A conservation science group serves several museums and builds its own instruments, one for each museum's X-ray room. It needs an X-ray scanner for paintings: an inspection gantry that radiographs a standing painting part by part and joins the parts into one image. Conservators use it to find earlier paint layers, repairs and worm damage. They want two views in one pass, so that they can tell marks on the front from those on the back.

Paintings are old and fragile. They must stand on their lower edge, and nothing may grip the painted side. Two people set up each painting by hand, and may be in the room while the machine moves. The beam runs only with the room shut, and the room has its own shielding. The X-ray set is already chosen.

| Need | Target or limit |
|---|---|
| Painting with frame, radiographed whole | up to 1.8 m wide, 2.1 m high, 100 kg |
| Views in one pass | two, at least 2° apart |
| Detail | 0.1 mm |
| Speed | 83 mm/s sideways, 50 mm/s in height |
| Spare load | 5 kg at the tube, 5 kg at the detectors |
| Tube | 160 kV, 100 mm diameter, 280 mm long, 8 kg |
| Generator | 495 x 380 x 460 mm, 45 kg |
| Water cooler | 480 x 370 x 480 mm, 40 kg |
| High-voltage cable | 22 mm; bend radius at least 154 mm where it moves |
| Room | 4.0 x 6.0 m, 3.0 m high, with one solid wall |
| Mass | at most 700 kg |
| Supply | 230 V, 16 A |
| People near moving parts | gaps to ISO 13854, or motion stops on contact |
| Emergency stop | cuts motion and high voltage |
| Number built | 5 a year |

**Design reasoning**

## What the painting and the room dictate

The largest painting is 1.8 x 2.1 m. Tube and detectors must face each other over that whole area, in a room 3.0 m high. The worst loads are a 100 kg painting on the holder, and a tube or camera slide with 5 kg extra on its lift.

| Choice | Option | Result at the limits |
|---|---|---|
| What moves | Painting | It sweeps 2 x 1.8 = 3.6 m before any frame is added, and its lift needs 981 N. Rejected. |
| | Tube and detectors | The painting stands still. Chosen. |
| Link between them | Rigid yoke over the painting | Its crossbar must clear 2.36 m while the beam is at 0.53 m. With the beam at 2.29 m it would stand at 4.1 m. Rejected. |
| | Two gantries in step | No link. Chosen. |
| Detector | 0.43 m flat panel | At least 5 x 5 = 25 stops for each view. Rejected. |
| | Two upright lines, 627 mm long | Four strips, both views at once. Chosen. |

## Two gantries without a link

The sensors stand 2045 mm from the tube's axis, and the painting's back is 91 mm before them at the fingers. If the tube is 1 mm out of step, the image moves 91/1954 = 0.05 mm there, and 263/1782 = 0.15 mm at the foot of the tallest painting. Servo axes can replace a rigid link if they keep in step within 0.1 x 1782/263 = 0.68 mm, belt stretch included. That has to be measured at full speed; failing it, both carriages need position scales.

The two slits are 86 mm apart, so the views differ by 86/2045 rad = 2.4°. The collimator's jaws leave 6 mm. At the cameras the fan is about 120 mm wide, 15 mm past each slit. A 14 x 31 mm aperture, 96 mm from the axis, gives 31 x 2045/96 = 660 mm of height for the 627 mm line. Behind the cameras the fan is about 123 x 686 mm. It ends on 3 mm of lead, 150 x 730 mm, which rides on the camera slide.

## Keeping the high-voltage cable out of the long travel

A generator beside the wall would need its cable in an energy chain over 2.29 m of travel. At a radius of 154 mm that chain stands over 308 mm high. Generator and cooler therefore ride on the source carriage, and the cable bends only with the lift. It hangs in a loop between two clamps, with its legs 317 mm apart: a radius of 154 mm needs 308 mm, and at 267 mm the bottom would narrow to about 130 mm. With the beam at its lowest, 529 mm, the clamp on the slide is still 173 mm above the cable that lies on the deck. The controller must let the tube go no lower. The lower limit switch sits 47 mm too low for this, where 173 - 47 = 126 mm would be left, and has to be moved up. What passes through the floor chain is thin enough for a radius of 80 mm.

## Frames and guides

Both frames are of 45 mm slot profile, with 90 x 90 mm main beams. A welded steel frame would need rail seats milled over 2.86 m after welding. Profile is sawn, drilled and bolted, which suits five machines a year.

The source carriage runs on two size 20 profile rails, 1275 mm apart. The camera carriage stands on one low rail, and a second at 1330 mm steadies it. Three stays tie that frame to the wall. Each rail is screwed every 120 mm, nearly everywhere into tapped strips 640 mm long. The strips float in the slot, so pitch errors don't add up.

Each mast has one rail and two runners. With the spare load, the tube slide weighs about 24 kg. The belt lifts it at half the mast's depth, about 165 mm behind its centre of mass, so the moment is 235 N x 165 mm = 39 N m. Over runners 82 mm apart that is about 470 N on each.

## One belt drive for four axes

A 20 mm ball screw, 2.5 m long with 17 mm root, fixed at one end and supported at the other, whips at about 15.1 x 17 x 10⁷/2500² = 410 rpm. With a 10 mm lead, 83 mm/s needs 498 rpm. A 32 mm screw or a 20 mm lead would do, but either must be aligned over 2.5 m of bolted profile. A 25 mm toothed belt needs no such alignment.

The 31-tooth pulley feeds 155 mm a turn. The motor gives 0.64 N m, and through 20:1 at 90% that is 11.5 N m, or 465 N of belt pull. The drivers cap the peak at 650 N, 16 N m; the coupling is rated at 17 N m.

| Axis | Needed pull, from estimated masses | Rated pull |
|---|---|---|
| Source travel | 184 kg x 0.2 m/s² + about 50 N of drag = 87 N | 465 N |
| Camera travel | 83 kg x 0.2 m/s² + about 50 N = 67 N | 465 N |
| Tube lift | 24 kg x (9.81 + 0.2) m/s² + about 50 N = 290 N | 465 N |
| Camera lift | 26 kg x (9.81 + 0.2) m/s² + about 50 N = 310 N | 465 N |

At 83 mm/s the motor turns at 83/155 x 20 x 60 = 643 rpm, of 3000. With both belt runs at 650 N, a pulley shaft carries 1300 N, shared by a 6003 and a 6002 bearing. The lift motors have spring-applied brakes, so a slide stays up without power, as long as its belt holds. A torn belt would drop it beside people, so each slide needs a catch that grips the rail when the belt goes slack. What trips it, and how far a slide may fall before it grips, have still to be worked out.

## Holding a painting without touching its face

The frame stands on two blocks, 80 mm high and topped with rubber, and leans back 5° on two fingers. On the supports' mats alone, its lowest 73 mm would lie below the lowest ray. The blocks are of pine, because the rays through the tallest painting's lowest 18 mm also cross up to 133 mm of them. At 2.1 m and 100 kg, with the fingers at the top, the push on them is 981 x 1.05 x sin 5°/1.44 = 62 N. A pull of at most 981 x 1.05 x sin 5°/2.1 = 43 N at the upper edge would tip it forward onto someone, so a webbing strap on each post ties the back of its frame. It runs behind the post and through a ring in the frame's back, and its buckle stays outside the beam, on the post's outer side. The cameras pass 33 mm behind the post, so the strap is drawn tight and its loose end tucked under it before they move. Both straps are closed before anyone lets go of the painting. The fingers are acetal, because their lips reach 25 mm behind the frame, into the beam. The posts stand 40 mm outside the frame's edge.

Supports slide on acetal glides and are clamped by levers. Two rollers under the rear beam keep each from tipping. The tallest painting needs the fingers at the top of their posts; its upper edge then stays about 23 mm from the cameras.

## Materials and processes

| Pieces | Material | Process and what it asks |
|---|---|---|
| Beams, posts, masts | 6063-T6 | Sawn, drilled in jigs; square ends, M8 threads in the cores |
| Pulley blocks, saddles, camera cases | 6061-T6 | Milled; both bearing seats bored from one side |
| Truck and slide plates | 6061-T6, 10 mm | Laser-cut, drilled |
| Panels, lids, hood | 5052-H32, 2 or 3 mm | Laser-cut, the hood and its lids bent; flat wherever possible |
| Collimator; jaws and slit plates | Brass C360; C260 | Milled; laser-cut |
| Shafts | C45 | Turned, keyways milled |
| Belt clamps | S235, plated | Milled tooth gaps |
| Glides, fingers | Acetal | Sawn profile; laser-cut |

Rails, motors, gearboxes, belts, chains, sensors, safety edges, lead sheet, pine blocks, webbing straps and the X-ray set are bought.

## Cables and stopping

The controller and drivers stand in a separate cabinet. Each unit has seven sockets, and each kind has its own key angle, so plugs can't be crossed between kinds. Energy chains serve both travels and the camera lift.

Stop buttons, safety edges and the door feed a two-channel safety relay. It cuts the drivers' torque, and opens both of the generator's interlock circuits. The cooler runs on.

## Assembly and service

1. Slide the nuts into the bars, bolt the floor frame together, and level it.
2. Align the rails; fit runners, buffers and pulley heads.
3. Lower the source carriage onto its trucks, then erect the mast and fit tube and collimator on their dowels.
4. Lay the belts round the pulleys by hand, shut the lids, and add the motors.
5. Fit cooler and generator.
6. Build the detector frame, stay it to the wall, and add carriage, mast, cameras and drives.
7. Set in the supports, lay the cables, prove the interlocks, and align both units with a narrowed beam.

A belt can be changed by taking off two lids and slackening its clamps.

## Check against the brief

| Target | Verdict |
|---|---|
| 1.8 m width | Met: both views cover about 2.0 m between limit switches. The supports then stand 1.97 m apart. With both base plates outside them they would need 1.97 + 3 x 0.425 = 3.25 m of the beams' 3.07 m, so the left plate is set between them. |
| 2.1 m height, whole | Met as drawn, without safety edges on the lifts: the lowest ray meets the tallest painting's plane at 529 - 314 x 0.87 = 256 mm, 7 mm below its foot, which the blocks hold at 183 + 80 = 263 mm. Over the blocks its lowest 18 mm is seen through up to 133 mm of pine, and comes out fainter; how clear it stays is to be tested. |
| 100 kg painting | To be tested on the two supports |
| Two views, 2° | Met: 2.4° |
| 0.1 mm detail | To be tested; the sensors' pixels are about 0.085 mm |
| 83 and 50 mm/s | Met by the drives; image sharpness at speed to be tested |
| 5 kg spare loads | Met in rated pull |
| X-ray set and cable bend | Set met: all three units are carried. Bend not shown: 317/2 = 158 mm holds only if the loop hangs as a half circle. Its radius has to be measured over the whole lift; below 154 mm, the clamps must move further apart. |
| Room | Met: 3.55 x 5.11 m, 2.73 m high with the cameras raised, without the cables to the cabinet |
| 700 kg | Estimated at 630 kg; to be weighed |
| 230 V, 16 A | To be measured. The rated 3600 W would draw 3600/230 = 15.7 A even at a power factor of 1, but 1000 W of that is for drives and controls, and at full speed the four motors deliver only (87 + 67) x 0.083 + (290 + 310) x 0.05 = 43 W. Generator and cooler draw 9 + 3 = 12 A, which leaves 4 A for the rest. If the current still passes 16 A, the generator's power must be capped, which may make the image noisier. |
| Crush points | Travels have safety edges, whose stopping distance is to be tested. Lifts have none: missed. Both slides need them at top and bottom. The cameras also pass 33 mm behind the posts and 23 mm behind the tallest painting, where a hand needs 100 mm, and their carriage's edges sit too far back to feel it: missed. The camera slide needs edges at its sides too. How far a slide runs on after contact, and so how deep its edges must be, has to be worked out; any low travel that this costs must be added to the 80 mm blocks. The model has neither these edges nor the catches for a torn belt, and the scanner can't be released without them. |
| Emergency stop | Provided; to be proved on each machine |

These weak spots stay open:

- The source carriage stops 130 mm from its stop post, but its soft edge takes up half of that. At the detector frame's left end the edge comes within 3 mm of a panel. Both places rely on the edge; if it stops the carriage too late, the travel there must be shortened.
- The masts stand free for 735 and 1065 mm above their top ties, so sway after a start must be measured, and the masts tied higher if it blurs the image.
- The tube's cable loop lies on the deck when the slide is low. It needs a smooth mat there, which isn't in the model yet.
- The laser marks the beam's height only; the group has to be asked whether that is enough.

design.py (build123d, millimetres) builds the pieces and their assembly, and ends with product, the parts list, where each made piece names the folder of its shop programs. Its other words: bodies: what moves as one, the first standing still; joins: how the copies of a body hold; joints: a tree, each at 0 in the pose drawn; stops: copies that meet at the end of a range; couples: gears, screws, belts and cables; cables: drawn only; order: each copy with the way it comes from, and how far; show: about six seconds of the product at work; slings: cloth or cord fast to two bodies; carries: the load of its use; yearly: how many are made in a year; spec: the ratings, loads, sizes and flows of such a product; drives: what moves each axis; tools: tool points with their payload. Part 1 of 5:

FILE: design.py
"""Scanner: a source gantry on the floor and a detector frame, each with a travel and a lift."""
import math
from contextlib import contextmanager
from functools import cache
from itertools import product as crossed

from build123d import *


# Slot profiles, series 45 with slot 8
G, WIDE, FLAT = 45, 90, 19
HALF = G / 2
SLOT_W, LIP, CHAMBER_W, SLOT_DEEP = 8.2, 3, 14, 14
WALL, SKIN, CORNER_R, CORE_D, FLAT_CORE = 2, 3, 2, 6.8, 15
HOLLOW_W = G - CHAMBER_W - 2 * WALL  # between the cores of a wide bar
BESIDE_HOLLOW = (WIDE - HOLLOW_W) / 2
HEAD_WAY, END_TAP = 13.5, 30
NUT_W, NUT_H = 13, 6.5  # DIN 557 square nut
TONGUE_W, TONGUE_H = 7.9, 2.5
NECK_W, NECK_H, NECK_PLAY = 7.7, 4, 0.4  # DIN 508 T-slot nut M6
CAP_T, CAP_PIN, CAP_RIB, CAP_GRIP = 3, 8, 2, 0.08  # the ribs are 0.5 over the core as sold, and are drawn crushed
ANCHOR_D, BARREL_D, BARREL_AT, BARREL_DEEP, BARREL_PAST = 6, 12, 20, 32, 8  # quick connector
ANCHOR_LEAD = 1.5  # a ramp at each end of the anchor's head leads it behind the lips
LUG_D, LUG_T, LUG_L, LUG_H = 16, 2, 20, 5  # earth lug M6

# Screws and sheet
CLEAR = {3: 3.4, 4: 4.5, 5: 5.5, 6: 6.6, 8: 9}  # ISO 273
PITCH = {3: 0.5, 4: 0.7, 5: 0.8, 6: 1, 8: 1.25, 10: 1.5, 16: 1.5}
TAP_DRILL = {3: 2.5, 4: 3.3, 5: 4.2, 6: 5, 8: 6.8, 10: 8.5, 16: 14.5}
KEY_SIZE = {3: 2.5, 4: 3, 5: 4, 6: 5, 8: 6}
CAP_HEAD = {3: 5.5, 4: 7, 5: 8.5, 6: 10, 8: 13}  # ISO 4762
BUTTON_HEAD = {3: 5.7, 4: 7.6, 5: 9.5, 6: 10.5}  # ISO 7380
SUNK_HEAD = 2.24  # ISO 10642, times the thread
PLATE, BRACKET, SHEET, LEAD_IN = 10, 5, 2, 0.5
EDGE_BREAK = 0.3  # on the edges of sheet, plate and blocks; it is cut or tumbled, and not drawn
DOWELS, DOWEL_OVER, REAM_STOCK = {3: (10, 7), 6: (16, 11), 8: (16, 10)}, 0.01, 0.2  # ISO 2338 m6: length, and how deep it sits
LEAD_T = 3  # it passes a thousandth at 150 keV

# Profile rail size 20 to DIN 645, and its runner block
RAIL_W, RAIL_H, RAIL_PITCH, RAIL_END, RAIL_SEAT = 20, 17.5, 60, 20, 9
RUNNER_L, RUNNER_W, RUNNER_TOP, RUNNER_GAP, RUNNER_HOLES = 78, 44, 30, 4.5, (36, 32)
STRIP_W, STRIP_H, STRIP_HOLES = 12, 6, 6
RAIL_SCREWS = 2 * RAIL_PITCH  # a screw in each second hole
STRIP_PITCH, STRIP_L = STRIP_HOLES * RAIL_SCREWS, (STRIP_HOLES - 1) * RAIL_SCREWS + 2 * RAIL_END
TRAVEL_RAIL_L, LIFT_RAIL_L, RUNNER_X = 2860, 2080, 170
BUFFER_D, BUFFER_H, RAIL_STOP = 30, 38, 20
STOP_PIN_D, SLEEVE_STRETCH = 22, 1

# Belt axis: x along the beam, z toward the open run of the belt, y toward the motor
BELT_W, BELT_T, BELT_TOP, BELT_PITCH = 25, 1.7, 55, 5  # HTD 5M; BELT_T is its back, without the teeth
PULLEY_TEETH, PULLEY_D, PULLEY_W, FLANGE_D = 31, 48.2, 39, 53
FEED = PULLEY_TEETH * BELT_PITCH
SHAFT_X, SHAFT_Z = 52, BELT_TOP - BELT_T - PULLEY_D / 2
BLOCK_L, BLOCK_LOW, BLOCK_TOP, BLOCK_SEAT = 110, -39, 61, 80
POCKET_W, POCKET_LOW, POCKET_L, POCKET_R, POCKET_LID_SCREWS = 40, -6, 86, 9.5, 32
BEARING_D, BEARING_OD, BEARING_W, INNER_RING = 17, 35, 10, 22.8  # 6003, on the motor's side
FAR_D, FAR_OD, FAR_W, FAR_RING, BALL_GAP = 15, 32, 9, 20.4, 0.5  # 6002, on the far side
BEARING_SEAT, FAR_SEAT, END_FLOAT = BEARING_OD + 0.01, FAR_OD + 0.01, 0.2  # H7: the outer rings slide in
SHAFT_SEAT, FAR_SHAFT_SEAT, PULLEY_SEAT = BEARING_D + 0.01, FAR_D + 0.01, BEARING_D - 0.03  # k6, k6 and f7
BEARING_OUT, FAR_OUT = PULLEY_W / 2 + BEARING_W, PULLEY_W / 2 + FAR_W
EYE_D, COLLAR_D, HUB_END_D, COLLAR_L, STUB_D, STUB_END, SHAFT_SHORT = 28, 22, 20, 4, 14, 72, 0.5
KEY_W, KEY_L, KEY_DEEP, STUB_KEY_L, STUB_KEY_AT = 5, 25, 3, 14, 63  # DIN 6885 A
KEYWAY_W, KEY_ROOM = KEY_W - 0.03, 0.2  # P9
COVER_D, COVER_T, COVER_PCD, SPIGOT_BORE, SPIGOT_PLAY = 62, 6, 50, 28, 0.05
BELL_D, BELL_L, BELL_BORE, BELL_FLOOR, BELL_PCD, BELL_ANGLE, BELL_PORT = 88, 62, 44, 6, 78, 22.5, 8
COUPLING_D, COUPLING_L, COUPLING_AT, COUPLING_BORE = 40, 42, 54, 18
SET_AT, SET_L, HUB_SET_AT, SUN_L = (9, 33), (12, 8), -15, 10
GEAR_D, GEAR_FLANGE, GEAR_PILOT, GEAR_SHAFT_L, GEAR_L = 60, 7, 3, 29, 95
CARRIER_D, CARRIER_TOP, HUB_D, ANGLE_REACH, ANGLE_L = 45, 50, 30, 66, 110
MOTOR_W, MOTOR_PCD, MOTOR_PILOT, MOTOR_FLANGE, MOTOR_SHAFT_L = 60, 70, 50, 7, 30  # 60 mm servo flange
STATOR_L, ROTOR_D, BRAKE_L, ENCODER_L = 85, 28, 35, 35
GEAR_RATIO = 20
ARM_L, ARM_T, ARM_REACH, ARM_SCREWS = 80, 20, G + RUNNER_TOP, 25
CLAMP_L, CLAMP_T, CLAMP_BACK, CLAMP_VANE, CLAMP_HOLES = 35, 7, 36, 58, (45, 42)
CLAMP_TEETH = CLAMP_L // BELT_PITCH  # a clamp ends between two teeth of the belt
TENSION_Y, TENSION_WAY, TENSION_TAP, ARM_SINK, ARM_SINK_D = 29, 6, 18, 7, 11
ARM_OFFSET, KEY_HOLE, BELT_SQUEEZE = 90, 12, 0.1
SENSOR_L, SENSOR_T, SENSOR_LOW, SENSOR_TOP, SWITCH_EARLY = 26, 12, 12, 23.5, 15

# Floor frame
BASE_Z = 40
DECK_Z = BASE_Z + WIDE
LOW_SLOT, HIGH_SLOT = BASE_Z + HALF, DECK_Z - HALF
FLOOR_L, FLOOR_PITCH = 3150, 615
REAR_Y = 2 * FLOOR_PITCH
FLOOR_W = REAR_Y + WIDE
SPLICE_H, SPLICE_Z = 80, 25
CROSS_L = (FLOOR_PITCH - WIDE - G) / 2
CROSS_X = (0, (FLOOR_L - WIDE) / 2, FLOOR_L - WIDE)
CRUSH_GAP = 130
FLOOR_RAIL_X, FLOOR_BUFFER_X = 110, (HALF, FLOOR_L - WIDE - CRUSH_GAP + BUFFER_D / 2)
FLOOR_FEET_X = (135, 1000, 2150, 3015)
FRONT_FEET_X = (135, 1400, 2900)
FOOT_L, FOOT_H, FOOT_BOLT, FOOT_STEM, PAD_D, STEM_L = 70, 25, -17, (15, 25), 50, 90
STOP_POST_H, STOP_HOLE = 690, 22  # IEC 60947 mounting hole
LEAD_HOLE = 10
TRAY_GAP, TRAY_L, TRAY_SCREWS_X, SPACER_D = 25, 2690, range(150, 2600, 600), 16
TRAY_Y, TRAY_TOP = -TRAY_GAP - HALF, LOW_SLOT + FLAT / 2

# Energy chains: width, height, bend radius, fixed run, moving run
FLOOR_CHAIN, TOP_CHAIN, LIFT_CHAIN = (65, 34, 80, 2250, 570), (45, 25, 110, 1605, 525), (35, 25, 90, 240, 900)
LINK, LINK_T, LINK_BAR, LINK_END, LINK_HOLES = 30, 1.5, 15, 70, (12.5, 57.5)  # links drawn as one thin piece
FLOOR_BEND_X, TOP_BEND_X, LIFT_BEND_Z = 430, 225, 1680

# Cable shelf
SHELF_X, SHELF_L, SHELF_Y, SHELF_W, SHELF_T = TRAY_L, 430, -355, 270, 3
SHELF_ARMS = (0, 310)
SHELF_POST_D, SHELF_POST_H, SHELF_STUD = 16, 84, 14
SHELF_POSTS = [(HALF, HALF), (SHELF_L / 2, HALF), (SHELF_L - HALF, HALF), (HALF, SHELF_W - HALF), (SHELF_L - HALF, SHELF_W - HALF)]
SHELF_NOTCH, SOCKETS_Y = (300, 40, 230), SHELF_W / 2
SOCKETS_W, SOCKETS_FOOT, SOCKETS_H, SOCKETS_Z, SOCKET_PITCH, SOCKETS_BACK = 180, 40, 87, (38, 70), 44, 25
SOCKET_D, SOCKET_FLAT, SOCKET_PLAY = 20, 9, 0.4  # M20 x 1.5 with a flat
# Each kind of socket has its key at an angle of its own, so that a plug fits only its own kind
CODES = {"Mains": (0, "3 poles, 250 V 20 A"), "Lift motor": (50, "6 poles, 630 V 10 A"), "Travel motor": (100, "4 poles, 630 V 10 A"), "Control": (150, "26 poles, 30 V 3 A"),
         "Lift encoder": (200, "8 poles, 30 V 2 A"), "Travel encoder": (250, "8 poles, 30 V 2 A"), "Network": (300, "8 poles, Ethernet, 50 V 0.5 A")}

# Source carriage
SOURCE_X, CAR_L = 987.5, 605
CAR_X = SOURCE_X - CAR_L / 2
TRUCK_Z = DECK_Z + RUNNER_TOP
CAR_Z = TRUCK_Z + PLATE
CAR_TOP = CAR_Z + G
TRUCK_BOLTS = (-230, -100, 100, 230)
BUMPER_OUT, BUMPER_END, BUMPER_CAP, BUMPER_FLARE = 60, 6, 25, 5
SKIRT_H, SKIRT_SCREWS = 72, 190
STUB_X, STUB_H, CHAIN_PLATE_L = 1005, 90, 165
GEN_RAIL_Z, SEAT_Y, SEAT_BOLT, GEN_SCREWS_Y = 495, 175, 285, (205, 365)
RACK_Y, RACK_LOW, RACK_Z, RACK_BACK = 400, 740, 910, 790
GEN_W, GEN_Y, GEN_STEP, GEN_BACK, GEN_LOW, GEN_LEDGE, GEN_TOP, GEN_FLANGE = 495, 60, 220, 440, 265, 640, 725, 4
GEN_SOCKET, HV_PLUG_D, HV_PLUG_L = (5, 305), 50, 85
BIG_PLUGS, SMALL_PLUGS = [(-75, 170), (-10, 170), (170, 170)], [(-5, 115), (55, 185), (55, 115), (115, 185)]
METAL_PLUGS, FUSE_COVER = [(205, 130), (230, 100)], (-140, 135)
COOLER_W, COOLER_Y, COOLER_D, COOLER_H, COOLER_LUG = 480, 460, 370, 480, 255
COOLER_BARS_Y = (480, 785)
DECK_Y, DECK_SCREWS_Y = 870, (900, 1200)
BOX_L, BOX_W, BOX_H, BOX_LID, BOX_WALL, BOX_SCREWS, BOX_BOSS = 125, 105, 45, 15, 3, 60, 10
LID_SCREWS, GLAND_Z, GLANDS_X = (109, 89), 22, (-28, 0, 28)
IO_L, IO_W, IO_HOLES, TERMINALS_Y, PCB_T = 96, 70, (86, 60), 27, 1.6

# Masts
TUBE_MAST_Y, TUBE_MAST_L, CAMERA_MAST_L = 1100, 2140, 2190
MAST_FOOT_L, MAST_FOOT_BOLTS = 160, 130
LIFT_RAIL_AT, LOW_BUFFER_AT, TOP_BUFFER_AT = 40, 17, 35
LAMP_POST_Y, LAMP_POST_TOP, UPPER_TIE_Z, LAMP_D, LAMP_H = 600, 1760, 1695, 70, 118
MAST_CLIPS_Z, RACK_CLIPS_X = (1000, 1205, 1420), (930, 1040, 1195)

# Tube slide
TUBE_Z, SLIDE_W, TUBE_SLIDE_H, TUBE_RUNNERS = 900, 290, 200, (-41, 41)
CHEEK_H, CHEEK_BOLTS = 160, 50
TUBE_D, TUBE_L, TUBE_OUT, WINDOW_OUT, WINDOW_W, WINDOW_HOLES = 100, 280, 70, 56, 70, (50, 50)
SADDLE_X, SADDLE_T, SADDLE_H, SADDLE_SCREWS, SADDLE_CAP, SADDLE_BOLTS, SADDLE_GAP = 85, 20, 140, 45, 62, 60, 1
COLLIMATOR_W, COLLIMATOR_H, COLLIMATOR_L, APERTURE, COLLIMATOR_SEAT = 80, 116, 40, (14, 31), 20
JAW_W, JAW_H, JAW_GAP, JAW_SCREWS = 30, 110, 6, (20, 45)  # the fan is 120 wide at the cameras, 15 past each slit
JAW_LEAD, BEAM_DOWELS = (16, 60), [(0, -28), (0, 28)]  # the jaws close on dowels as thick as their gap
HOOD_W, HOOD_D, HOOD_BACK, HOOD_LIP, HOOD_SLIT, HOOD_SCREWS, LID_FIXINGS = 250, 185, 14, 22, (16, 100), (30, 150), (30, 28)
LASER_W, LASER_L, LASER_HOLES = 30, 150, (20, 45)
HANDLE_PITCH, HANDLE_H, HANDLE_W, HANDLE_SEAT = 120, 45, 24, 8
HV_D, HOSE_D, HV_CLAMP_X, HOSE_CLAMP_X, HV_CLAMP_Y, HOSE_CLAMP_Y = 22, 14, 300, 248, 975, 920  # on the slide's arm, and on the rack
CABLE_ARM_Z, CABLE_ARM_BOLTS = -135, (70, 120)
CLAMP_WIDE, HV_CLAMP, HOSE_CLAMP = 30, (50, 35, 33), (53, 26, 29)  # DIN 3015: length, height, and pitch of bolts or bores

# Detector frame
DET_X, DET_L = 45, 3250
END_X = (DET_X, DET_X + DET_L - WIDE)
POSTS_X = (END_X[0], DET_X + (DET_L - WIDE) / 2, END_X[1])
DET_FRONT, HOLDER_Y, HOLDER_D, MID_POST_Y, DET_AXIS_Y, REAR_POST_Y, DET_BACK, WALL_Y = 2790, 2900, 400, 3330, 3470, 3730, 4110, 4690
RAIL_BEAM_Y = DET_AXIS_Y + WIDE
GUARD_Z, SIDE_BAR_Z, TOP_BEAM_Z, STOP_TOP, RESET_Z = 460, 590, 1240, 825, 765
STAY_Z, TOP_TRAY_Y = TOP_BEAM_Z - FLAT - G, REAR_POST_Y + WIDE + 30
GUARD_HANDLE_Y, BRACE_RISE, STRAP_HOLES = 3100, 230, 70
SIDE_PANEL_Z, SIDE_PANEL_LAP = 200, 35
WALL_PLATE_H, WALL_PLATE_LOW = 170, 42
DET_RAIL_X, DET_FEET_X, REAR_FEET_Y, RAIL_BEAM_BOLTS = 210, (457, 2883), 3920, range(400, 3000, 635)
DET_BUFFER_X = (DET_RAIL_X - 20, DET_RAIL_X + TRAVEL_RAIL_L + 20)

# Camera carriage
CAMERA_X, PANEL_W, PANEL_Y, PANEL_LOW = 695, 635, 3645, 175
TOP_TRUCK_Z = TOP_BEAM_Z + WIDE + RUNNER_TOP
PANEL_BARS_Z = (380, 1170, TOP_TRUCK_Z + PLATE)
PANEL_TOP = PANEL_BARS_Z[-1] + G
PANEL_SCREWS_Z, PANEL_SCREWS_X, TOP_TRUCK_BOLTS, TRUCK_FRONT = (230, 610, 990, 1340), 170, 200, 3435
GUIDE_POST_X, GUIDE_POST_TOP, CHAIN_ARM_L = -70, 2140, 250
CAMERA_BOX, PANEL_HOLE, PANEL_HOLE_D, CABLE_SLOT, CABLE_SLOT_AT = (165, 280), (50, 330), 16, (70, 24), (115, 3708)

# Camera slide and line cameras
CAMERA_Z, CROSS_BAR_L, CROSS_BOLTS, SLIDE_TAIL, CAMERA_RUNNERS = 770, 360, 130, 230, (-170, 20)
CASE_W, CASE_L, CASE_H, CASE_FLOOR, CASE_X, CASE_LOW = 65, 715, 40, 10, 43, 405
ROOM_W, ROOM_L, LEDGE_DEEP, WELL_W, ROOM_R = 50, 699, 12, 30, 6
TILE, TILE_GAP, TILES, TILE_FIRST = 156.8, 0.1, 4, -266  # four tiles give the 627 mm line
TILE_Y = [TILE_FIRST + k * TILE for k in range(TILES)]
SENSOR_BOARD, SENSOR_BOARD_HOLES, TILE_PLUG, TILE_W, TILE_H = (48, 156), (39, 100), (-14, 68), 10, 4
GROUND_VIAS_X, GROUND_VIA_PITCH, GROUND_VIA_ROWS = (-20, -8, 4, 20), 10, 14  # they tie a sensor board's two ground pours together
LINK_Y, LINK_L, LINK_HOLE_PITCH, LINK_HEADER = 316, 56, 40, 18
LINE_Y, LINE_L = sum(TILE_Y) / TILES, TILES * TILE
CASE_SCREWS = [(s * (CASE_W + ROOM_W) / 4, y) for s in (-1, 1) for y in range(-340, 341, 170)]
SLIT_W, WINDOW, VENT, VENT_PITCH, VENT_X = 3, (34, 690), (5, 20), 34, 22
SLIT_LEAD, LINK_LEAD, CASE_DOWELS_X = (23, 628), (49, 62), 24
BEAM_STOP, STOP_SPACER_W, STOP_SPACER_T = (150, 730), 30, 4  # the fan is 125 x 690 there

# Painting holder
REST_L, REST_PAD, REST_T, MAT_T, REST_SCREWS = 425, 2, 4, 2, 90
REST_Z = DECK_Z + REST_PAD
REST_TOP = REST_Z + G + REST_T
REST_BAR_L = REST_L - 2 * FLAT
SUPPORT_X, BASE_PLATE_X = (1040, 2085), (437, 2903)
POST_TOP, BRACE_X, BRACE_TOP, BRACE_LOW = 1700, 157.5, 930, 445
CLAMP_X, CLAMP_W, CLAMP_SCREWS = 140, 60, 18
FINGER_Z, SLIDER_H, SLIDER_T, LEVER_Z, FINGER_T, FINGER_D, FINGER_OUT, FINGER_SCREWS = 1113, 100, 15, 75, 12, 49, 85, 10
FINGER_LIP, FINGER_GAP, LEAN = (25, 15), 1, 5
FINGER_SLEEVE_D, FINGER_SLEEVE_L, FINGER_SLEEVE_GRIP = 8, 12.5, 0.06  # the screws clamp steel sleeves that stand proud of the acetal
KEEPER_X, KEEPER_T, KEEPER_RELIEF, ROLLER_SPACER, ROLLER_GAP = 165, 10, 1, 3, 0.15
PAINTING_BLOCK, PAINTING_BLOCK_X = (130, 320, 80), 140  # the lowest ray passes 73 above the mats
WEBBING, STRAP_Z = (25, 500, 15), 1450  # width, length as it hangs, and how far it reaches above its screw
ROLLER_D, ROLLER_OD, ROLLER_W, ROLLER_RING = 6, 19, 6, 10.2  # 626
PAINTING_W, PAINTING_H, PAINTING_T, MOULDING = SUPPORT_X[1] - SUPPORT_X[0] - 2 * FINGER_OUT, 885, 45, 90

EX, EY, EZ = Vector(1, 0, 0), Vector(0, 1, 0), Vector(0, 0, 1)
ON = (Align.CENTER, Align.CENTER, Align.MIN)
UNDER = (Align.CENTER, Align.CENTER, Align.MAX)


# ---------------------------------------------------------------- features
hole_table = []  # the drilled holes of the pieces built so far, for the jig


def facing(at, way, x=None):
    return Plane(Vector(at), x_dir=x, z_dir=way).location


def grid(a, b, x=0, y=0):
    return [(x + i * a / 2, y + j * b / 2) for i, j in crossed((-1, 1), repeat=2)]


def ring(pcd, angle):
    return grid(pcd * math.cos(math.radians(angle)), pcd * math.sin(math.radians(angle)))


def level(points, z):
    return [(x, y, z) for x, y in points]


def sink(d, points, way, deep):
    with Locations(*[facing(p, way) for p in points]):
        Cylinder(d / 2, deep, align=ON, mode=Mode.SUBTRACT)


def drilled(d, points, way, deep):
    sink(d, points, way, deep)
    hole_table.extend({"at": Vector(p), "along": way, "d": d, "depth": deep} for p in points)


def tapped(d, points, way, deep, blind=False):
    core = deep + 3 * PITCH[d] * blind
    sink(d, points, way, deep)
    if blind:
        sink(TAP_DRILL[d], points, way, core)
    hole_table.extend({"at": Vector(p), "along": way, "d": TAP_DRILL[d], "depth": core, "tap": d, "tap_depth": deep, "blind": blind} for p in points)


def reamed(d, points, way, deep, blind=False):
    core = deep + 2 * blind
    sink(d, points, way, deep)
    if blind:
        sink(d - REAM_STOCK, points, way, core)
    hole_table.extend({"at": Vector(p), "along": way, "d": d - REAM_STOCK, "depth": core, "ream": d, "ream_depth": deep, "blind": blind} for p in points)


def countersunk(d, points, way, deep):
    top = SUNK_HEAD * d
    sink(CLEAR[d], points, way, deep)
    with Locations(*[facing(p, way) for p in points]):
        Cone(top / 2, CLEAR[d] / 2, (top - CLEAR[d]) / 2, align=ON, mode=Mode.SUBTRACT)
    hole_table.extend({"at": Vector(p), "along": way, "d": CLEAR[d], "depth": deep, "countersink": round(top, 2)} for p in points)


def circles(d, points):
    with Locations(*points):
        Circle(d / 2, mode=Mode.SUBTRACT)


def turned(points):
    """The half section of a round piece about z, from (radius, z) corners."""
    with BuildSketch(Plane.XZ) as half:
        Polygon(*points, align=None)
    return half.sketch


def bent(points, inner):
    """The section of a bent sheet along its mid line, with an inside radius of one thickness."""
    with BuildSketch() as band:
        with BuildLine():
            FilletPolyline(*points, radius=1.5 * inner)
            offset(amount=inner / 2, side=Side.BOTH, kind=Kind.INTERSECTION)
        make_face()
        for end, before in ((points[0], points[1]), (points[-1], points[-2])):
            with Locations(Location(end, math.degrees(math.atan2(end[1] - before[1], end[0] - before[0])))):
                Rectangle(inner, 2 * inner, align=(Align.MIN, Align.CENTER), mode=Mode.SUBTRACT)
    return band.sketch


# ---------------------------------------------------------------- slot profiles
cuts = {}  # each bar's section, length and holes, as the frames below call for them


def profile_outline(w, h):
    notch = [(-SLOT_W / 2, 0), (-SLOT_W / 2, LIP), (-CHAMBER_W / 2, LIP), (-CHAMBER_W / 2, SLOT_DEEP)]
    notch += [(-u, v) for u, v in reversed(notch)]
    points = []
    for turn, (a, b) in enumerate(((w, h), (h, w)) * 2):
        slots = range(a // G) if h > FLAT or turn == 2 else ()
        side = [(-a / 2, -b / 2)] + [(-a / 2 + HALF + k * G + u, -b / 2 + v) for k in slots for u, v in notch]
        for _ in range(turn):
            side = [(-y, x) for x, y in side]
        points += side
    return points


def profile_cores(w, h):
    if h == FLAT:
        return [(-FLAT_CORE, 0), (FLAT_CORE, 0)]
    return [(-w / 2 + HALF + i * G, -h / 2 + HALF + j * G) for i in range(w // G) for j in range(h // G)]


@cache
def profile(w, h):
    cell = HALF - CHAMBER_W / 2 - 2 * WALL
    with BuildSketch() as section:
        Polygon(*profile_outline(w, h), align=None)
        fillet([v for v in section.vertices() if abs(v.X) > w / 2 - 1 and abs(v.Y) > h / 2 - 1], CORNER_R)
        circles(CORE_D, profile_cores(w, h))
        if h > FLAT:
            with GridLocations(w - cell - 2 * WALL, h - cell - 2 * WALL, 2, 2):
                Rectangle(cell, cell, mode=Mode.SUBTRACT)
        if w == WIDE:
            Rectangle(HOLLOW_W, h - 2 * SKIN, mode=Mode.SUBTRACT)
        if h == WIDE:
            Rectangle(w - 2 * SKIN, HOLLOW_W, mode=Mode.SUBTRACT)
    return section.sketch


def make_bar(piece):
    """A length of slot profile along z, with its tapped cores and the ways for its bolts."""
    section, length, holes = cuts[piece]
    sketch = profile(*section)
    with BuildPart() as part:
        extrude(sketch, amount=length)
        for (d, way, deep), points in holes.items():
            if isinstance(d, str):
                tapped(int(d[1:]), sorted(points), Vector(way), deep)
            else:
                drilled(d, sorted(points), Vector(way), deep)
    return part.part


def make_brace():
    length, sketch = BRACE_RISE * math.sqrt(2), profile(G, G)
    with BuildPart() as part:
        extrude(sketch, amount=length / 2 + G, both=True)
        for s in (-1, 1):
            split(bisect_by=Plane((0, 0, s * length / 2), z_dir=(1, 0, -s)))
    return part.part


def rail_screws(length):
    return sorted({*range(RAIL_END, length, RAIL_SCREWS), length - RAIL_END})


def make_nut_strip():
    """One of a row under each rail. Each floats in the slot by itself, so that errors of pitch don't add up along the rail."""
    with BuildPart() as part:
        Box(STRIP_L, STRIP_W, STRIP_H, align=(Align.MIN, Align.CENTER, Align.MAX))
        tapped(5, [(x, 0, 0) for x in rail_screws(STRIP_L)], -EZ, STRIP_H)
    return part.part


def make_rail_stop():
    with BuildPart() as part:
        Box(RAIL_STOP, RAIL_STOP, RAIL_STOP, align=ON)
        drilled(CLEAR[6], [(0, 0, RAIL_STOP)], -EZ, RAIL_STOP)
    return part.part


def make_stop_pin():
    with BuildPart() as part:
        Cylinder(STOP_PIN_D / 2, BUFFER_H, align=ON)
        countersunk(8, [(0, 0, BUFFER_H)], -EZ, BUFFER_H)
    return part.part


def make_foot_block():
    """The tongue points down, into the beam's slot; the foot's stem runs along y."""
    with BuildPart() as part:
        Box(FOOT_L, FOOT_H, G, align=ON)
        Box(FOOT_L, TONGUE_W, TONGUE_H, align=UNDER)
        chamfer(part.edges().filter_by(Axis.X).group_by(Axis.Z)[0], LEAD_IN)
        drilled(CLEAR[8], [(FOOT_BOLT, 0, G)], -EZ, G + TONGUE_H)
        tapped(10, [(FOOT_STEM[0], FOOT_H / 2, FOOT_STEM[1])], -EY, FOOT_H)
    return part.part


# ---------------------------------------------------------------- belt axes
COVER_HOLES, BELL_HOLES = ring(COVER_PCD, 45), ring(BELL_PCD, BELL_ANGLE)
BELL_TAP, STAND_TAP, POCKET_LID_TAP = 14, 18, 8


def pulley_block(s):
    """It reaches out along s * x from the beam's end. The stepped bore opens toward +y, and the pocket toward the belt's open run."""
    out, mid = EX * s, s * SHAFT_X
    with BuildPart() as part:
        with Locations((s * BLOCK_L / 2, 0, BLOCK_LOW)):
            Box(BLOCK_L, WIDE, BLOCK_TOP - BLOCK_LOW, align=ON)
        with BuildSketch(Plane.XY.offset(POCKET_LOW)):
            RectangleRounded(2 * POCKET_L, POCKET_W, POCKET_R)
        extrude(amount=BLOCK_TOP - POCKET_LOW, mode=Mode.SUBTRACT)
        sink(EYE_D, [(mid, G, SHAFT_Z)], -EY, WIDE)
        for seat, mouth, floor in ((BEARING_SEAT, G, 0), (FAR_SEAT, -POCKET_W / 2, -FAR_OUT)):
            sink(seat, [(mid, mouth, SHAFT_Z)], -EY, mouth - floor)
            with Locations(facing((mid, mouth, SHAFT_Z), -EY)):
                Cone(seat / 2 + LEAD_IN, seat / 2, LEAD_IN, align=ON, mode=Mode.SUBTRACT)
        tapped(4, [(s * BLOCK_L / 2, y, BLOCK_TOP) for y in (-POCKET_LID_SCREWS, POCKET_LID_SCREWS)], -EZ, POCKET_LID_TAP, blind=True)
        tapped(5, [(mid + x, G, SHAFT_Z + z) for x, z in COVER_HOLES + BELL_HOLES], -EY, BELL_TAP, blind=True)
        tapped(5, [(mid + x, -G, SHAFT_Z + z) for x, z in BELL_HOLES], EY, BELL_TAP, blind=True)
        bolts = [(s * BLOCK_L, y, -HALF) for y in (-HALF, HALF)]
        sink(CLEAR[8], bolts, -out, BLOCK_L)
        sink(CHAMBER_W, bolts, -out, BLOCK_L - BLOCK_SEAT)
        tapped(8, [(s * BLOCK_L, y, HALF) for y in (-HALF, HALF)], -out, STAND_TAP, blind=True)
    return part.part


def make_right_block():
    return pulley_block(1)


def make_left_block():
    return pulley_block(-1)


def make_pulley_lid():
    """With it off, the belt is led round the pulley by hand."""
    with BuildPart() as part:
        with BuildSketch():
            RectangleRounded(BLOCK_L - SHEET, WIDE - SHEET, CORNER_R)
            circles(CLEAR[4], [(0, -POCKET_LID_SCREWS), (0, POCKET_LID_SCREWS)])
        extrude(amount=SHEET)
    return part.part


SHAFT_START, SHAFT_STEP, SHAFT_TAP = SHAFT_SHORT - FAR_OUT, PULLEY_W / 2 - SHAFT_SHORT, 16


def shaft_outline(driven):
    """The far bearing's seat, the pulley's, the near bearing's and the collar; each is larger than the one before."""
    far, mid, near, c, top = FAR_SHAFT_SEAT / 2, PULLEY_SEAT / 2, SHAFT_SEAT / 2, LEAD_IN, BEARING_OUT + COLLAR_L
    points = [(far - c, SHAFT_START), (far, SHAFT_START + c), (far, -SHAFT_STEP), (mid - c, -SHAFT_STEP), (mid, c - SHAFT_STEP), (mid, SHAFT_STEP - c), (near, SHAFT_STEP),
              (near, BEARING_OUT), (COLLAR_D / 2, BEARING_OUT), (COLLAR_D / 2, top)]
    return points + [(STUB_D / 2, top), (STUB_D / 2, STUB_END - c), (STUB_D / 2 - c, STUB_END)] * driven


KEYWAYS = [(BEARING_D, 0, KEY_L), (STUB_D, STUB_KEY_AT, STUB_KEY_L)]


def shaft(driven):
    outline = shaft_outline(driven)
    half = turned([(0, SHAFT_START), *outline, (0, outline[-1][1])])
    with BuildPart() as part:
        revolve(half, Axis.Z)
        tapped(6, [(0, 0, SHAFT_START)], EZ, SHAFT_TAP, blind=True)
        for d, z, length in KEYWAYS * driven:
            with BuildSketch(Plane.YZ.offset(d / 2 - KEY_DEEP)):
                with Locations((0, z)):
                    SlotOverall(length + KEY_ROOM, KEYWAY_W, rotation=90)
            extrude(amount=KEY_W, mode=Mode.SUBTRACT)
    return part.part


def make_drive_shaft():
    return shaft(True)


def make_idler_shaft():
    return shaft(False)


SPIGOT_R, SPIGOT_L = (BEARING_OD - SPIGOT_PLAY) / 2, G - BEARING_OUT - END_FLOAT
SPIGOT = [(SPIGOT_BORE / 2, -SPIGOT_L), (SPIGOT_R - LEAD_IN, -SPIGOT_L), (SPIGOT_R, LEAD_IN - SPIGOT_L), (SPIGOT_R, 0)]
COVER_ROOM = 6


def make_bearing_cover():
    r, floor = COVER_D / 2, COVER_ROOM - SPIGOT_L
    half = turned([*SPIGOT, (r, 0), (r, COVER_T - LEAD_IN), (r - LEAD_IN, COVER_T), (0, COVER_T), (0, floor), (SPIGOT_BORE / 2, floor)])
    with BuildPart() as part:
        revolve(half, Axis.Z)
        drilled(CLEAR[5], level(COVER_HOLES, COVER_T), -EZ, COVER_T)
    return part.part


def make_coupling_bell():
    r, bore = BELL_D / 2, BELL_BORE / 2
    half = turned([*SPIGOT, (r, 0), (r, BELL_L - LEAD_IN), (r - LEAD_IN, BELL_L), (bore + LEAD_IN, BELL_L), (bore, BELL_L - LEAD_IN), (bore, BELL_FLOOR), (SPIGOT_BORE / 2, BELL_FLOOR)])
    with BuildPart() as part:
        revolve(half, Axis.Z)
        drilled(CLEAR[5], level(BELL_HOLES, BELL_L), -EZ, BELL_L)
        drilled(BELL_PORT, [(0, -r, COUPLING_AT + SET_AT[0] - G)], EY, r - bore + 1)
    return part.part


ARM_BOLTS, ARM_TAP = [(-HALF, 0), (HALF, 0)], 18


def make_belt_arm():
    with BuildPart() as part:
        with Locations((0, -ARM_REACH, 0)):
            Box(ARM_L, ARM_REACH + G, ARM_T, align=(Align.CENTER, Align.MIN, Align.MIN))
        for width, deep in ((CLEAR[5], ARM_T), (ARM_SINK_D, ARM_SINK)):
            with BuildSketch(Plane.XY.offset(ARM_T)):
                with Locations(*grid(*CLAMP_HOLES)):
                    SlotCenterToCenter(TENSION_WAY, width)
            extrude(amount=-deep, mode=Mode.SUBTRACT)
        tapped(8, level(ARM_BOLTS, ARM_T), -EZ, ARM_T)
        tapped(6, [(x, -ARM_REACH, ARM_T / 2) for x in (-ARM_SCREWS, ARM_SCREWS)], EY, ARM_TAP, blind=True)
    return part.part


CHANNEL_W, CHANNEL_DEEP, TOOTH_W, TOOTH_DEEP = BELT_W + 1, BELT_T - BELT_SQUEEZE, 3, 2.2  # HTD 5M
TENSION_AT = [(-CLAMP_L / 2, y, -CLAMP_T / 2) for y in (-TENSION_Y, TENSION_Y)]


def belt_clamp(threaded):
    """It holds one end of the belt against the arm; the long side is the vane for the limit switches. Two screws draw the ends together.

    Slackened, it drops 3 to the beam, and its mouth of 4.6 takes the belt, which is 3.8 over its teeth.
    """
    with BuildPart() as part:
        with Locations((0, -CLAMP_BACK, 0)):
            Box(CLAMP_L, CLAMP_BACK + CLAMP_VANE, CLAMP_T, align=(Align.CENTER, Align.MIN, Align.MAX))
        Box(CLAMP_L, CHANNEL_W, CHANNEL_DEEP, align=UNDER, mode=Mode.SUBTRACT)
        with BuildSketch():
            with GridLocations(BELT_PITCH, 0, CLAMP_TEETH, 1):
                SlotCenterToCenter(BELT_W, TOOTH_W, rotation=90)  # the round ends lie beyond the belt's edges
        extrude(amount=-CHANNEL_DEEP - TOOTH_DEEP, mode=Mode.SUBTRACT)
        tapped(5, [(0, s * CLAMP_HOLES[1] / 2, 0) for s in (-1, 1)], -EZ, CLAMP_T)
        if threaded:
            tapped(4, TENSION_AT, EX, TENSION_TAP, blind=True)
        else:
            drilled(CLEAR[4], TENSION_AT, EX, CLAMP_L)
    return part.part


def make_belt_clamp():
    return belt_clamp(True)


def make_belt_tensioner():
    return belt_clamp(False)


def make_belt_bracket():
    """It carries the belt arm beside the carriage's spine, where a key reaches the clamps' screws."""
    with BuildPart() as part:
        with BuildSketch():
            with Locations((-G, 0)):
                RectangleRounded(G + ARM_OFFSET + ARM_L / 2, WIDE, 3, align=(Align.MIN, Align.CENTER))
            circles(KEY_HOLE, grid(*CLAMP_HOLES, ARM_OFFSET))
        extrude(amount=PLATE)
        tapped(8, level(ARM_BOLTS, PLATE), -EZ, PLATE)
        countersunk(8, [(ARM_OFFSET + x, y, PLATE) for x, y in ARM_BOLTS], -EZ, PLATE)
    return part.part


MAST_BOLTS, MAST_SCREWS = grid(G, MAST_FOOT_BOLTS), [(HALF, -HALF), (HALF, HALF)]


def make_mast_foot():
    with BuildPart() as part:
        with BuildSketch():
            with Locations(((BLOCK_TOP - G) / 2, 0)):
                RectangleRounded(BLOCK_TOP + G, MAST_FOOT_L, 5)
            circles(CLEAR[8], MAST_BOLTS)
        extrude(amount=PLATE)
        countersunk(8, level(MAST_SCREWS, 0), EZ, PLATE)
    return part.part


# ---------------------------------------------------------------- floor frame and source carriage
def runner_holes(y=0):
    return [p for x in (-RUNNER_X, RUNNER_X) for p in grid(*RUNNER_HOLES, x, y)]


def make_floor_truck():
    with BuildPart() as part:
        with BuildSketch():
            with Locations((0, HALF)):
                RectangleRounded(CAR_L, WIDE, 2)
        extrude(amount=PLATE)
        countersunk(5, level(runner_holes(), PLATE), -EZ, PLATE)
        tapped(8, [(x, G, PLATE) for x in TRUCK_BOLTS], -EZ, PLATE)
    return part.part


STOP_SCREWS = [(-HALF, -HALF), (HALF, HALF)]


def make_stop_plate():
    with BuildPart() as part:
        with BuildSketch():
            RectangleRounded(WIDE, WIDE, CORNER_R)
            circles(STOP_HOLE + 0.4, [(0, 0)])
            circles(CLEAR[8], STOP_SCREWS)
        extrude(amount=SHELF_T)
    return part.part


def make_tray_spacer():
    with BuildPart() as part:
        Cylinder(SPACER_D / 2, TRAY_GAP, align=ON)
        drilled(CLEAR[6], [(0, 0, TRAY_GAP)], -EZ, TRAY_GAP)
    return part.part


SOCKETS_BOLTS = (-SOCKET_PITCH / 2, SOCKET_PITCH / 2)
SOCKET_SCREWS = [(SHELF_ARMS[1] + HALF, SOCKETS_Y + y) for y in SOCKETS_BOLTS]


def make_shelf_floor():
    with BuildPart() as part:
        with BuildSketch():
            with Locations((SHELF_L / 2, SHELF_W / 2)):
                RectangleRounded(SHELF_L, SHELF_W, 5)
            circles(CLEAR[6], SHELF_POSTS + SOCKET_SCREWS)
        extrude(amount=SHELF_T)
    return part.part


def make_shelf_top():
    x, near, far = SHELF_NOTCH
    with BuildPart() as part:
        with BuildSketch() as sketch:
            Polygon((0, 0), (SHELF_L, 0), (SHELF_L, near), (x, near), (x, far), (SHELF_L, far), (SHELF_L, SHELF_W), (0, SHELF_W), align=None)
            fillet(sketch.vertices().filter_by(lambda v: abs(v.X - x) < 1), G)
            fillet(sketch.vertices().filter_by(lambda v: v.X < 1 or v.X > SHELF_L - 1), 10)
            circles(CLEAR[6], SHELF_POSTS)
        extrude(amount=SHELF_T)
    return part.part


POST_TAP = 14


def make_shelf_post():
    r, stud = SHELF_POST_D / 2, 3
    half = turned([(0, -SHELF_STUD), (stud - LEAD_IN, -SHELF_STUD), (stud, LEAD_IN - SHELF_STUD), (stud, 0), (r, 0), (r, SHELF_POST_H), (0, SHELF_POST_H)])
    with BuildPart() as part:
        revolve(half, Axis.Z)
        tapped(6, [(0, 0, SHELF_POST_H)], -EZ, POST_TAP, blind=True)
    return part.part


SOCKETS_LINE = [(SOCKETS_BACK - SOCKETS_FOOT, SHEET / 2), (SOCKETS_BACK - SHEET / 2, SHEET / 2), (SOCKETS_BACK - SHEET / 2, SOCKETS_H)]
SOCKET_AT = [((k - (count - 1) / 2) * SOCKET_PITCH, z) for count, z in zip((4, 3), SOCKETS_Z) for k in range(count)]


def socket_section(play):
    """The thread with its flat, which lies toward +x."""
    with BuildSketch() as section:
        Circle((SOCKET_D + play) / 2)
        with Locations((SOCKET_FLAT + play / 2, 0)):
            Rectangle(SOCKET_D, SOCKET_D, align=(Align.MIN, Align.CENTER), mode=Mode.SUBTRACT)
    return section.sketch


def make_socket_bracket():
    band, hole = bent(SOCKETS_LINE, SHEET), socket_section(SOCKET_PLAY)
    with BuildPart() as part:
        extrude(band, amount=SOCKETS_W / 2, both=True, dir=EZ)
        drilled(CLEAR[6], [(0, SHEET, z) for z in SOCKETS_BOLTS], -EY, SHEET)
        with BuildSketch(Plane.YZ.offset(SOCKETS_BACK)):
            with Locations(*[(high, along) for along, high in SOCKET_AT]):
                add(hole)
        extrude(amount=-SHEET, mode=Mode.SUBTRACT)
    return part.part


STUB_BOLTS_X = (STUB_X + HALF, STUB_X + WIDE - HALF)


def make_skirt():
    with BuildPart() as part:
        with BuildSketch():
            with Locations((0, HALF - SKIRT_H / 2)):
                RectangleRounded(CAR_L, SKIRT_H, 2)
            circles(CLEAR[5], [(-SKIRT_SCREWS, 0), (SKIRT_SCREWS, 0)])
            circles(CLEAR[8], [(x - SOURCE_X, 0) for x in STUB_BOLTS_X])
        extrude(amount=SHEET)
    return part.part


FLOOR_CHAIN_END = FLOOR_BEND_X + FLOOR_CHAIN[4]


def make_chain_plate():
    """Its origin is the corner of the stub, on the carriage's skirt."""
    with BuildPart() as part:
        with BuildSketch():
            with Locations((WIDE, 0)):
                RectangleRounded(CHAIN_PLATE_L, FLOOR_CHAIN[0] / 2 - TRAY_Y, 3, align=Align.MAX)
        extrude(amount=BRACKET)
        drilled(CLEAR[8], [(x - STUB_X, -HALF, BRACKET) for x in STUB_BOLTS_X], -EZ, BRACKET)
        tapped(5, [(FLOOR_CHAIN_END - x - STUB_X, TRAY_Y + SHEET, BRACKET) for x in LINK_HOLES], -EZ, BRACKET)
    return part.part


SIDE_BAR_X = CAR_L / 2 - HALF
DECK_SCREWS = [(s * SIDE_BAR_X, y) for s in (-1, 1) for y in DECK_SCREWS_Y]


def make_deck():
    with BuildPart() as part:
        with BuildSketch():
            with Locations((0, (DECK_Y + FLOOR_W) / 2)):
                RectangleRounded(CAR_L, FLOOR_W - DECK_Y, 3)
            with Locations(((BLOCK_TOP - G) / 2, TUBE_MAST_Y + G)):
                RectangleRounded(BLOCK_TOP + G + 4, MAST_FOOT_L + 4, 5, mode=Mode.SUBTRACT)
            circles(CLEAR[5], DECK_SCREWS)
        extrude(amount=SHEET)
    return part.part


# ---------------------------------------------------------------- tube slide
def lift_runner_holes(places):
    return [p for z in places for p in grid(RUNNER_HOLES[1], RUNNER_HOLES[0], -HALF, z)]


ARM_HOLES = [(BELT_TOP + ARM_T / 2, z) for z in (-ARM_SCREWS, ARM_SCREWS)]
CHEEK_X = SLIDE_W / 2 - HALF
SADDLE_HOLES = grid(2 * SADDLE_X, 2 * SADDLE_SCREWS)


def make_tube_slide():
    with BuildPart() as part:
        with BuildSketch():
            RectangleRounded(SLIDE_W, CHEEK_H, 5)
            RectangleRounded(WIDE, TUBE_SLIDE_H, 5)
            with Locations((SLIDE_W / 2, CABLE_ARM_Z)):
                RectangleRounded(SLIDE_W / 2 - G + BRACKET, -CABLE_ARM_Z, 5, align=(Align.MAX, Align.MIN))
        extrude(amount=PLATE)
        tapped(8, [(x, CABLE_ARM_Z + HALF, 0) for x in CABLE_ARM_BOLTS], EZ, PLATE)
        countersunk(5, level(lift_runner_holes(TUBE_RUNNERS), 0), EZ, PLATE)
        countersunk(6, level(ARM_HOLES, 0), EZ, PLATE)
        tapped(8, level(grid(2 * CHEEK_X, 2 * CHEEK_BOLTS), 0), EZ, PLATE)
        drilled(CLEAR[6], level(SADDLE_HOLES, 0), EZ, PLATE)
    return part.part


SADDLE_TAP, LASER_TAP = 20, 9


def make_tube_saddle():
    """About the tube's axis; x points toward the painting, y up. A dowel in its bed keeps the tube from rolling and sliding."""
    with BuildPart() as part:
        with BuildSketch():
            with Locations((-TUBE_OUT, 0)):
                Rectangle(TUBE_OUT - SADDLE_GAP, SADDLE_H, align=(Align.MIN, Align.CENTER))
            circles(TUBE_D, [(0, 0)])
        extrude(amount=SADDLE_T / 2, both=True)
        tapped(6, [(-TUBE_OUT, y, 0) for y in (-SADDLE_SCREWS, SADDLE_SCREWS)], EX, SADDLE_TAP, blind=True)
        reamed(6, [(-TUBE_OUT, 0, 0)], EX, TUBE_OUT - TUBE_D / 2 + LEAD_IN)
        tapped(6, [(-SADDLE_GAP, y, 0) for y in (-SADDLE_BOLTS, SADDLE_BOLTS)], -EX, SADDLE_TAP, blind=True)
        tapped(4, [(x - TUBE_OUT, SADDLE_H / 2, 0) for x in LASER_HOLES], -EY, LASER_TAP, blind=True)
    return part.part


def make_saddle_cap():
    with BuildPart() as part:
        with BuildSketch():
            with Locations((SADDLE_GAP, 0)):
                Rectangle(SADDLE_CAP - SADDLE_GAP, SADDLE_H, align=(Align.MIN, Align.CENTER))
            circles(TUBE_D, [(0, 0)])
        extrude(amount=SADDLE_T / 2, both=True)
        drilled(CLEAR[6], [(SADDLE_CAP, y, 0) for y in (-SADDLE_BOLTS, SADDLE_BOLTS)], -EX, SADDLE_CAP - SADDLE_GAP)
    return part.part


JAW_HOLES, APERTURE_R, JAW_TAP, COLLIMATOR_BORE = grid(2 * JAW_SCREWS[0], 2 * JAW_SCREWS[1]), 6, 10, 10


def make_collimator():
    with BuildPart() as part:
        with BuildSketch():
            Rectangle(COLLIMATOR_W, COLLIMATOR_H - 2 * SHEET)
            RectangleRounded(*APERTURE, APERTURE_R, mode=Mode.SUBTRACT)
        extrude(amount=COLLIMATOR_L)
        bolts = level(grid(*WINDOW_HOLES), COLLIMATOR_L)
        sink(CLEAR[5], bolts, -EZ, COLLIMATOR_L)
        sink(COLLIMATOR_BORE, bolts, -EZ, COLLIMATOR_L - COLLIMATOR_SEAT)
        reamed(JAW_GAP, level(BEAM_DOWELS, COLLIMATOR_L), -EZ, COLLIMATOR_L)
        tapped(4, level(JAW_HOLES, COLLIMATOR_L), -EZ, JAW_TAP, blind=True)
        for s in (-1, 1):
            tapped(4, [(x * LID_FIXINGS[0], s * (COLLIMATOR_H / 2 - SHEET), LID_FIXINGS[1]) for x in (-1, 1)], EY * -s, JAW_TAP, blind=True)
    return part.part


def make_jaw():
    with BuildPart() as part:
        with BuildSketch():
            with Locations((JAW_GAP / 2, 0)):
                Rectangle(JAW_W, JAW_H, align=(Align.MIN, Align.CENTER))
            with Locations(*[p for p in JAW_HOLES if p[0] > 0]):
                SlotCenterToCenter(2, 5, mode=Mode.SUBTRACT)
        extrude(amount=BRACKET)
    return part.part


HOOD_LINE = [((SHEET - HOOD_W) / 2, 0), ((SHEET - HOOD_W) / 2, HOOD_D - SHEET / 2), ((HOOD_W - SHEET) / 2, HOOD_D - SHEET / 2), ((HOOD_W - SHEET) / 2, 0)]
LID_X, LID_D, HOOD_SCREW_Z = HOOD_W / 2 - 1.5 * SHEET, HOOD_D - 2.5 * SHEET, COLLIMATOR_H / 2 - 14
LID_LINE = [(-LID_X, SHEET - HOOD_LIP), (-LID_X, SHEET / 2), (LID_X, SHEET / 2), (LID_X, SHEET - HOOD_LIP)]
CLINCH_HOLE = 5.4  # self-clinching nut M4


def make_hood():
    band = bent(HOOD_LINE, SHEET)
    with BuildPart() as part:
        extrude(band, amount=COLLIMATOR_H / 2, both=True, dir=EZ)
        with BuildSketch(Plane.XZ.offset(-HOOD_D)):
            SlotOverall(HOOD_SLIT[1], HOOD_SLIT[0], rotation=90)
        extrude(amount=SHEET, mode=Mode.SUBTRACT)
        for s in (-1, 1):
            drilled(CLEAR[4], [(s * HOOD_W / 2, y, z * HOOD_SCREW_Z) for y in HOOD_SCREWS for z in (-1, 1)], EX * -s, SHEET)
    return part.part


def make_hood_lid():
    """Its underside lies on the collimator; z runs from the middle of its depth."""
    band = bent(LID_LINE, SHEET)
    with BuildPart() as part:
        extrude(band, amount=LID_D / 2, both=True, dir=EZ)
        drilled(CLEAR[4], [(x * LID_FIXINGS[0], SHEET, z * (LID_D / 2 + HOOD_BACK - LID_FIXINGS[1])) for x in (-1, 1) for z in (-1, 1)], -EY, SHEET)
        for s in (-1, 1):
            drilled(CLINCH_HOLE, [(s * (LID_X + SHEET / 2), HOOD_SCREW_Z - COLLIMATOR_H / 2 + SHEET, y - LID_D / 2) for y in HOOD_SCREWS], EX * -s, SHEET)
    return part.part


# ---------------------------------------------------------------- detector frame and camera carriage
def make_brace_strap():
    with BuildPart() as part:
        with BuildSketch():
            SlotCenterToCenter(STRAP_HOLES, 30)
            circles(CLEAR[8], [(-STRAP_HOLES / 2, 0), (STRAP_HOLES / 2, 0)])
        extrude(amount=BRACKET)
    return part.part


SIDE_GAP, SIDE_PANEL_H = REAR_POST_Y - MID_POST_Y - WIDE, SIDE_BAR_Z - SIDE_PANEL_Z

SIDE_SCREWS = grid(SIDE_GAP + G, SIDE_PANEL_H - G)


def make_side_panel():
    with BuildPart() as part:
        with BuildSketch():
            RectangleRounded(SIDE_GAP + 2 * SIDE_PANEL_LAP, SIDE_PANEL_H, 3)
            circles(CLEAR[5], SIDE_SCREWS)
        extrude(amount=SHEET)
    return part.part


STAY_SCREWS = [(-HALF, 0), (HALF, 0)]


def make_wall_plate():
    with BuildPart() as part:
        with BuildSketch():
            with Locations((0, WALL_PLATE_H / 2 - WALL_PLATE_LOW)):
                RectangleRounded(WIDE + PLATE, WALL_PLATE_H, 3)
            circles(11, [(0, WALL_PLATE_H - WALL_PLATE_LOW - 2 * HALF)])
        extrude(amount=PLATE)
        countersunk(8, level(STAY_SCREWS, 0), EZ, PLATE)
    return part.part


DET_AXIS_MID, LOW_RAIL_Y, TOP_RAIL_Y = DET_AXIS_Y + G, RAIL_BEAM_Y + HALF, REAR_POST_Y + HALF
UPRIGHT_X = PANEL_W / 2 - HALF
UPRIGHT_SCREWS = [(s * UPRIGHT_X, PANEL_Y + HALF) for s in (-1, 1)]
TRUCK_ARM_SCREWS = [(ARM_OFFSET + x, DET_AXIS_MID) for x, _ in ARM_BOLTS]


def make_camera_truck():
    with BuildPart() as part:
        with BuildSketch():
            with Locations((0, (TRUCK_FRONT + PANEL_Y + G) / 2)):
                RectangleRounded(PANEL_W, PANEL_Y + G - TRUCK_FRONT, 3)
            circles(KEY_HOLE, grid(*CLAMP_HOLES, ARM_OFFSET, DET_AXIS_MID))
        extrude(amount=PLATE)
        countersunk(5, level(runner_holes(LOW_RAIL_Y), PLATE), -EZ, PLATE)
        countersunk(8, level(TRUCK_ARM_SCREWS, PLATE), -EZ, PLATE)
        tapped(8, [(x, DET_AXIS_MID + y, PLATE) for x, y in MAST_BOLTS], -EZ, PLATE)
        countersunk(8, level(UPRIGHT_SCREWS, 0), EZ, PLATE)
    return part.part


def make_top_truck():
    back, neck, wide, step = TOP_RAIL_Y + HALF + 2, PANEL_W / 2 - G - 2, PANEL_W / 2, PANEL_Y + G + 5
    with BuildPart() as part:
        with BuildSketch() as sketch:
            Polygon((-neck, PANEL_Y), (neck, PANEL_Y), (neck, step), (wide, step), (wide, back), (-wide, back), (-wide, step), (-neck, step), align=None)
            fillet(sketch.vertices(), 3)
            with Locations(CABLE_SLOT_AT):
                SlotOverall(*CABLE_SLOT, mode=Mode.SUBTRACT)
        extrude(amount=PLATE)
        countersunk(5, level(runner_holes(TOP_RAIL_Y), PLATE), -EZ, PLATE)
        tapped(8, [(s * TOP_TRUCK_BOLTS, PANEL_Y + HALF, PLATE) for s in (-1, 1)], -EZ, PLATE)
    return part.part


PANEL_SCREWS = [(s * UPRIGHT_X, z) for s in (-1, 1) for z in PANEL_SCREWS_Z]
PANEL_BAR_SCREWS = [[(s * PANEL_SCREWS_X, z + HALF) for s in (-1, 1)] for z in PANEL_BARS_Z]
CAMERA_BOX_SCREWS = [(CAMERA_BOX[0] + s * BOX_SCREWS / 2, CAMERA_BOX[1]) for s in (-1, 1)]
CAMERA_MAST_Z = CAR_Z + PLATE + BLOCK_L


def make_back_panel():
    with BuildPart() as part:
        with BuildSketch():
            with Locations((0, (PANEL_LOW + PANEL_TOP) / 2)):
                RectangleRounded(PANEL_W, PANEL_TOP - PANEL_LOW, 2)
            with Locations(*[(-HALF, z + HALF) for z in PANEL_BARS_Z]):
                Rectangle(G + 2, G + 2, mode=Mode.SUBTRACT)
            circles(BELL_D + 4, [(SHAFT_Z, CAMERA_MAST_Z - SHAFT_X)])
            circles(PANEL_HOLE_D, [PANEL_HOLE])
            circles(CLEAR[5], sum(PANEL_BAR_SCREWS, PANEL_SCREWS + CAMERA_BOX_SCREWS))
        extrude(amount=SHEET)
    return part.part


# ---------------------------------------------------------------- camera slide and line cameras
CROSS_HOLES = [(s * CROSS_BOLTS, z + G - HALF) for s in (-1, 1) for z in (-G, G)]
LIFT_CHAIN_END = LIFT_BEND_Z - LIFT_CHAIN[4]
LIFT_CHAIN_SCREWS = [(GUIDE_POST_X, LIFT_CHAIN_END + z - CAMERA_Z) for z in LINK_HOLES]


def make_camera_slide():
    with BuildPart() as part:
        with BuildSketch():
            RectangleRounded(SLIDE_W, 2 * WIDE, 5)
            RectangleRounded(WIDE, SLIDE_TAIL, 5, align=(Align.CENTER, Align.MAX))
        extrude(amount=PLATE)
        countersunk(5, level(lift_runner_holes(CAMERA_RUNNERS), PLATE), -EZ, PLATE)
        countersunk(6, level(ARM_HOLES, PLATE), -EZ, PLATE)
        tapped(8, level(CROSS_HOLES, PLATE), -EZ, PLATE)
        tapped(5, level(LIFT_CHAIN_SCREWS, PLATE), -EZ, PLATE)
    return part.part


CASE_Z = CASE_LOW + CASE_L / 2
BEAM_STOP_Z = CASE_Z + LINE_Y - CAMERA_Z


def make_stop_carrier():
    """It carries the beam stop behind the cameras, so that the lead rises with the beam."""
    with BuildPart() as part:
        with BuildSketch():
            RectangleRounded(SLIDE_W, 2 * WIDE, 5)
            with Locations((0, BEAM_STOP_Z)):
                Rectangle(*BEAM_STOP)
            circles(CLEAR[8], CROSS_HOLES)
            circles(CLEAR[6], LIFT_CHAIN_SCREWS)  # room for the screws' tips, under the lead
        extrude(amount=SHEET)
    return part.part


def make_stop_spacer():
    """It keeps the bolts' pressure off the lead."""
    with BuildPart() as part:
        with BuildSketch():
            RectangleRounded(STOP_SPACER_W, 2 * WIDE, 5)
            circles(CLEAR[8], [(0, z) for x, z in CROSS_HOLES if x > 0])
        extrude(amount=STOP_SPACER_T)
    return part.part


def make_slide_end():
    with BuildPart() as part:
        with BuildSketch():
            RectangleRounded(2 * WIDE, G, CORNER_R)
        extrude(amount=PLATE)
        countersunk(8, level(STAY_SCREWS, PLATE), -EZ, PLATE)
        tapped(6, [(s * HANDLE_PITCH / 2, 0, PLATE) for s in (-1, 1)], -EZ, PLATE)
    return part.part


CASE_BOLTS_Z = [CAMERA_Z + z - HALF for z in (-G, G)]
BOARD_SCREWS = [(s * SENSOR_BOARD_HOLES[0] / 2, y + s * SENSOR_BOARD_HOLES[1] / 2) for y in TILE_Y for s in (-1, 1)]
BOARD_DOWELS = [(-x, y) for x, y in BOARD_SCREWS]
# Two dowels in its back lie on the lip of a camera bar's slot, and set the line square to the bar
CASE_DOWELS = [(s * CASE_DOWELS_X, CAMERA_Z - HALF - (SLOT_W - 8) / 2 - CASE_Z) for s in (-1, 1)]
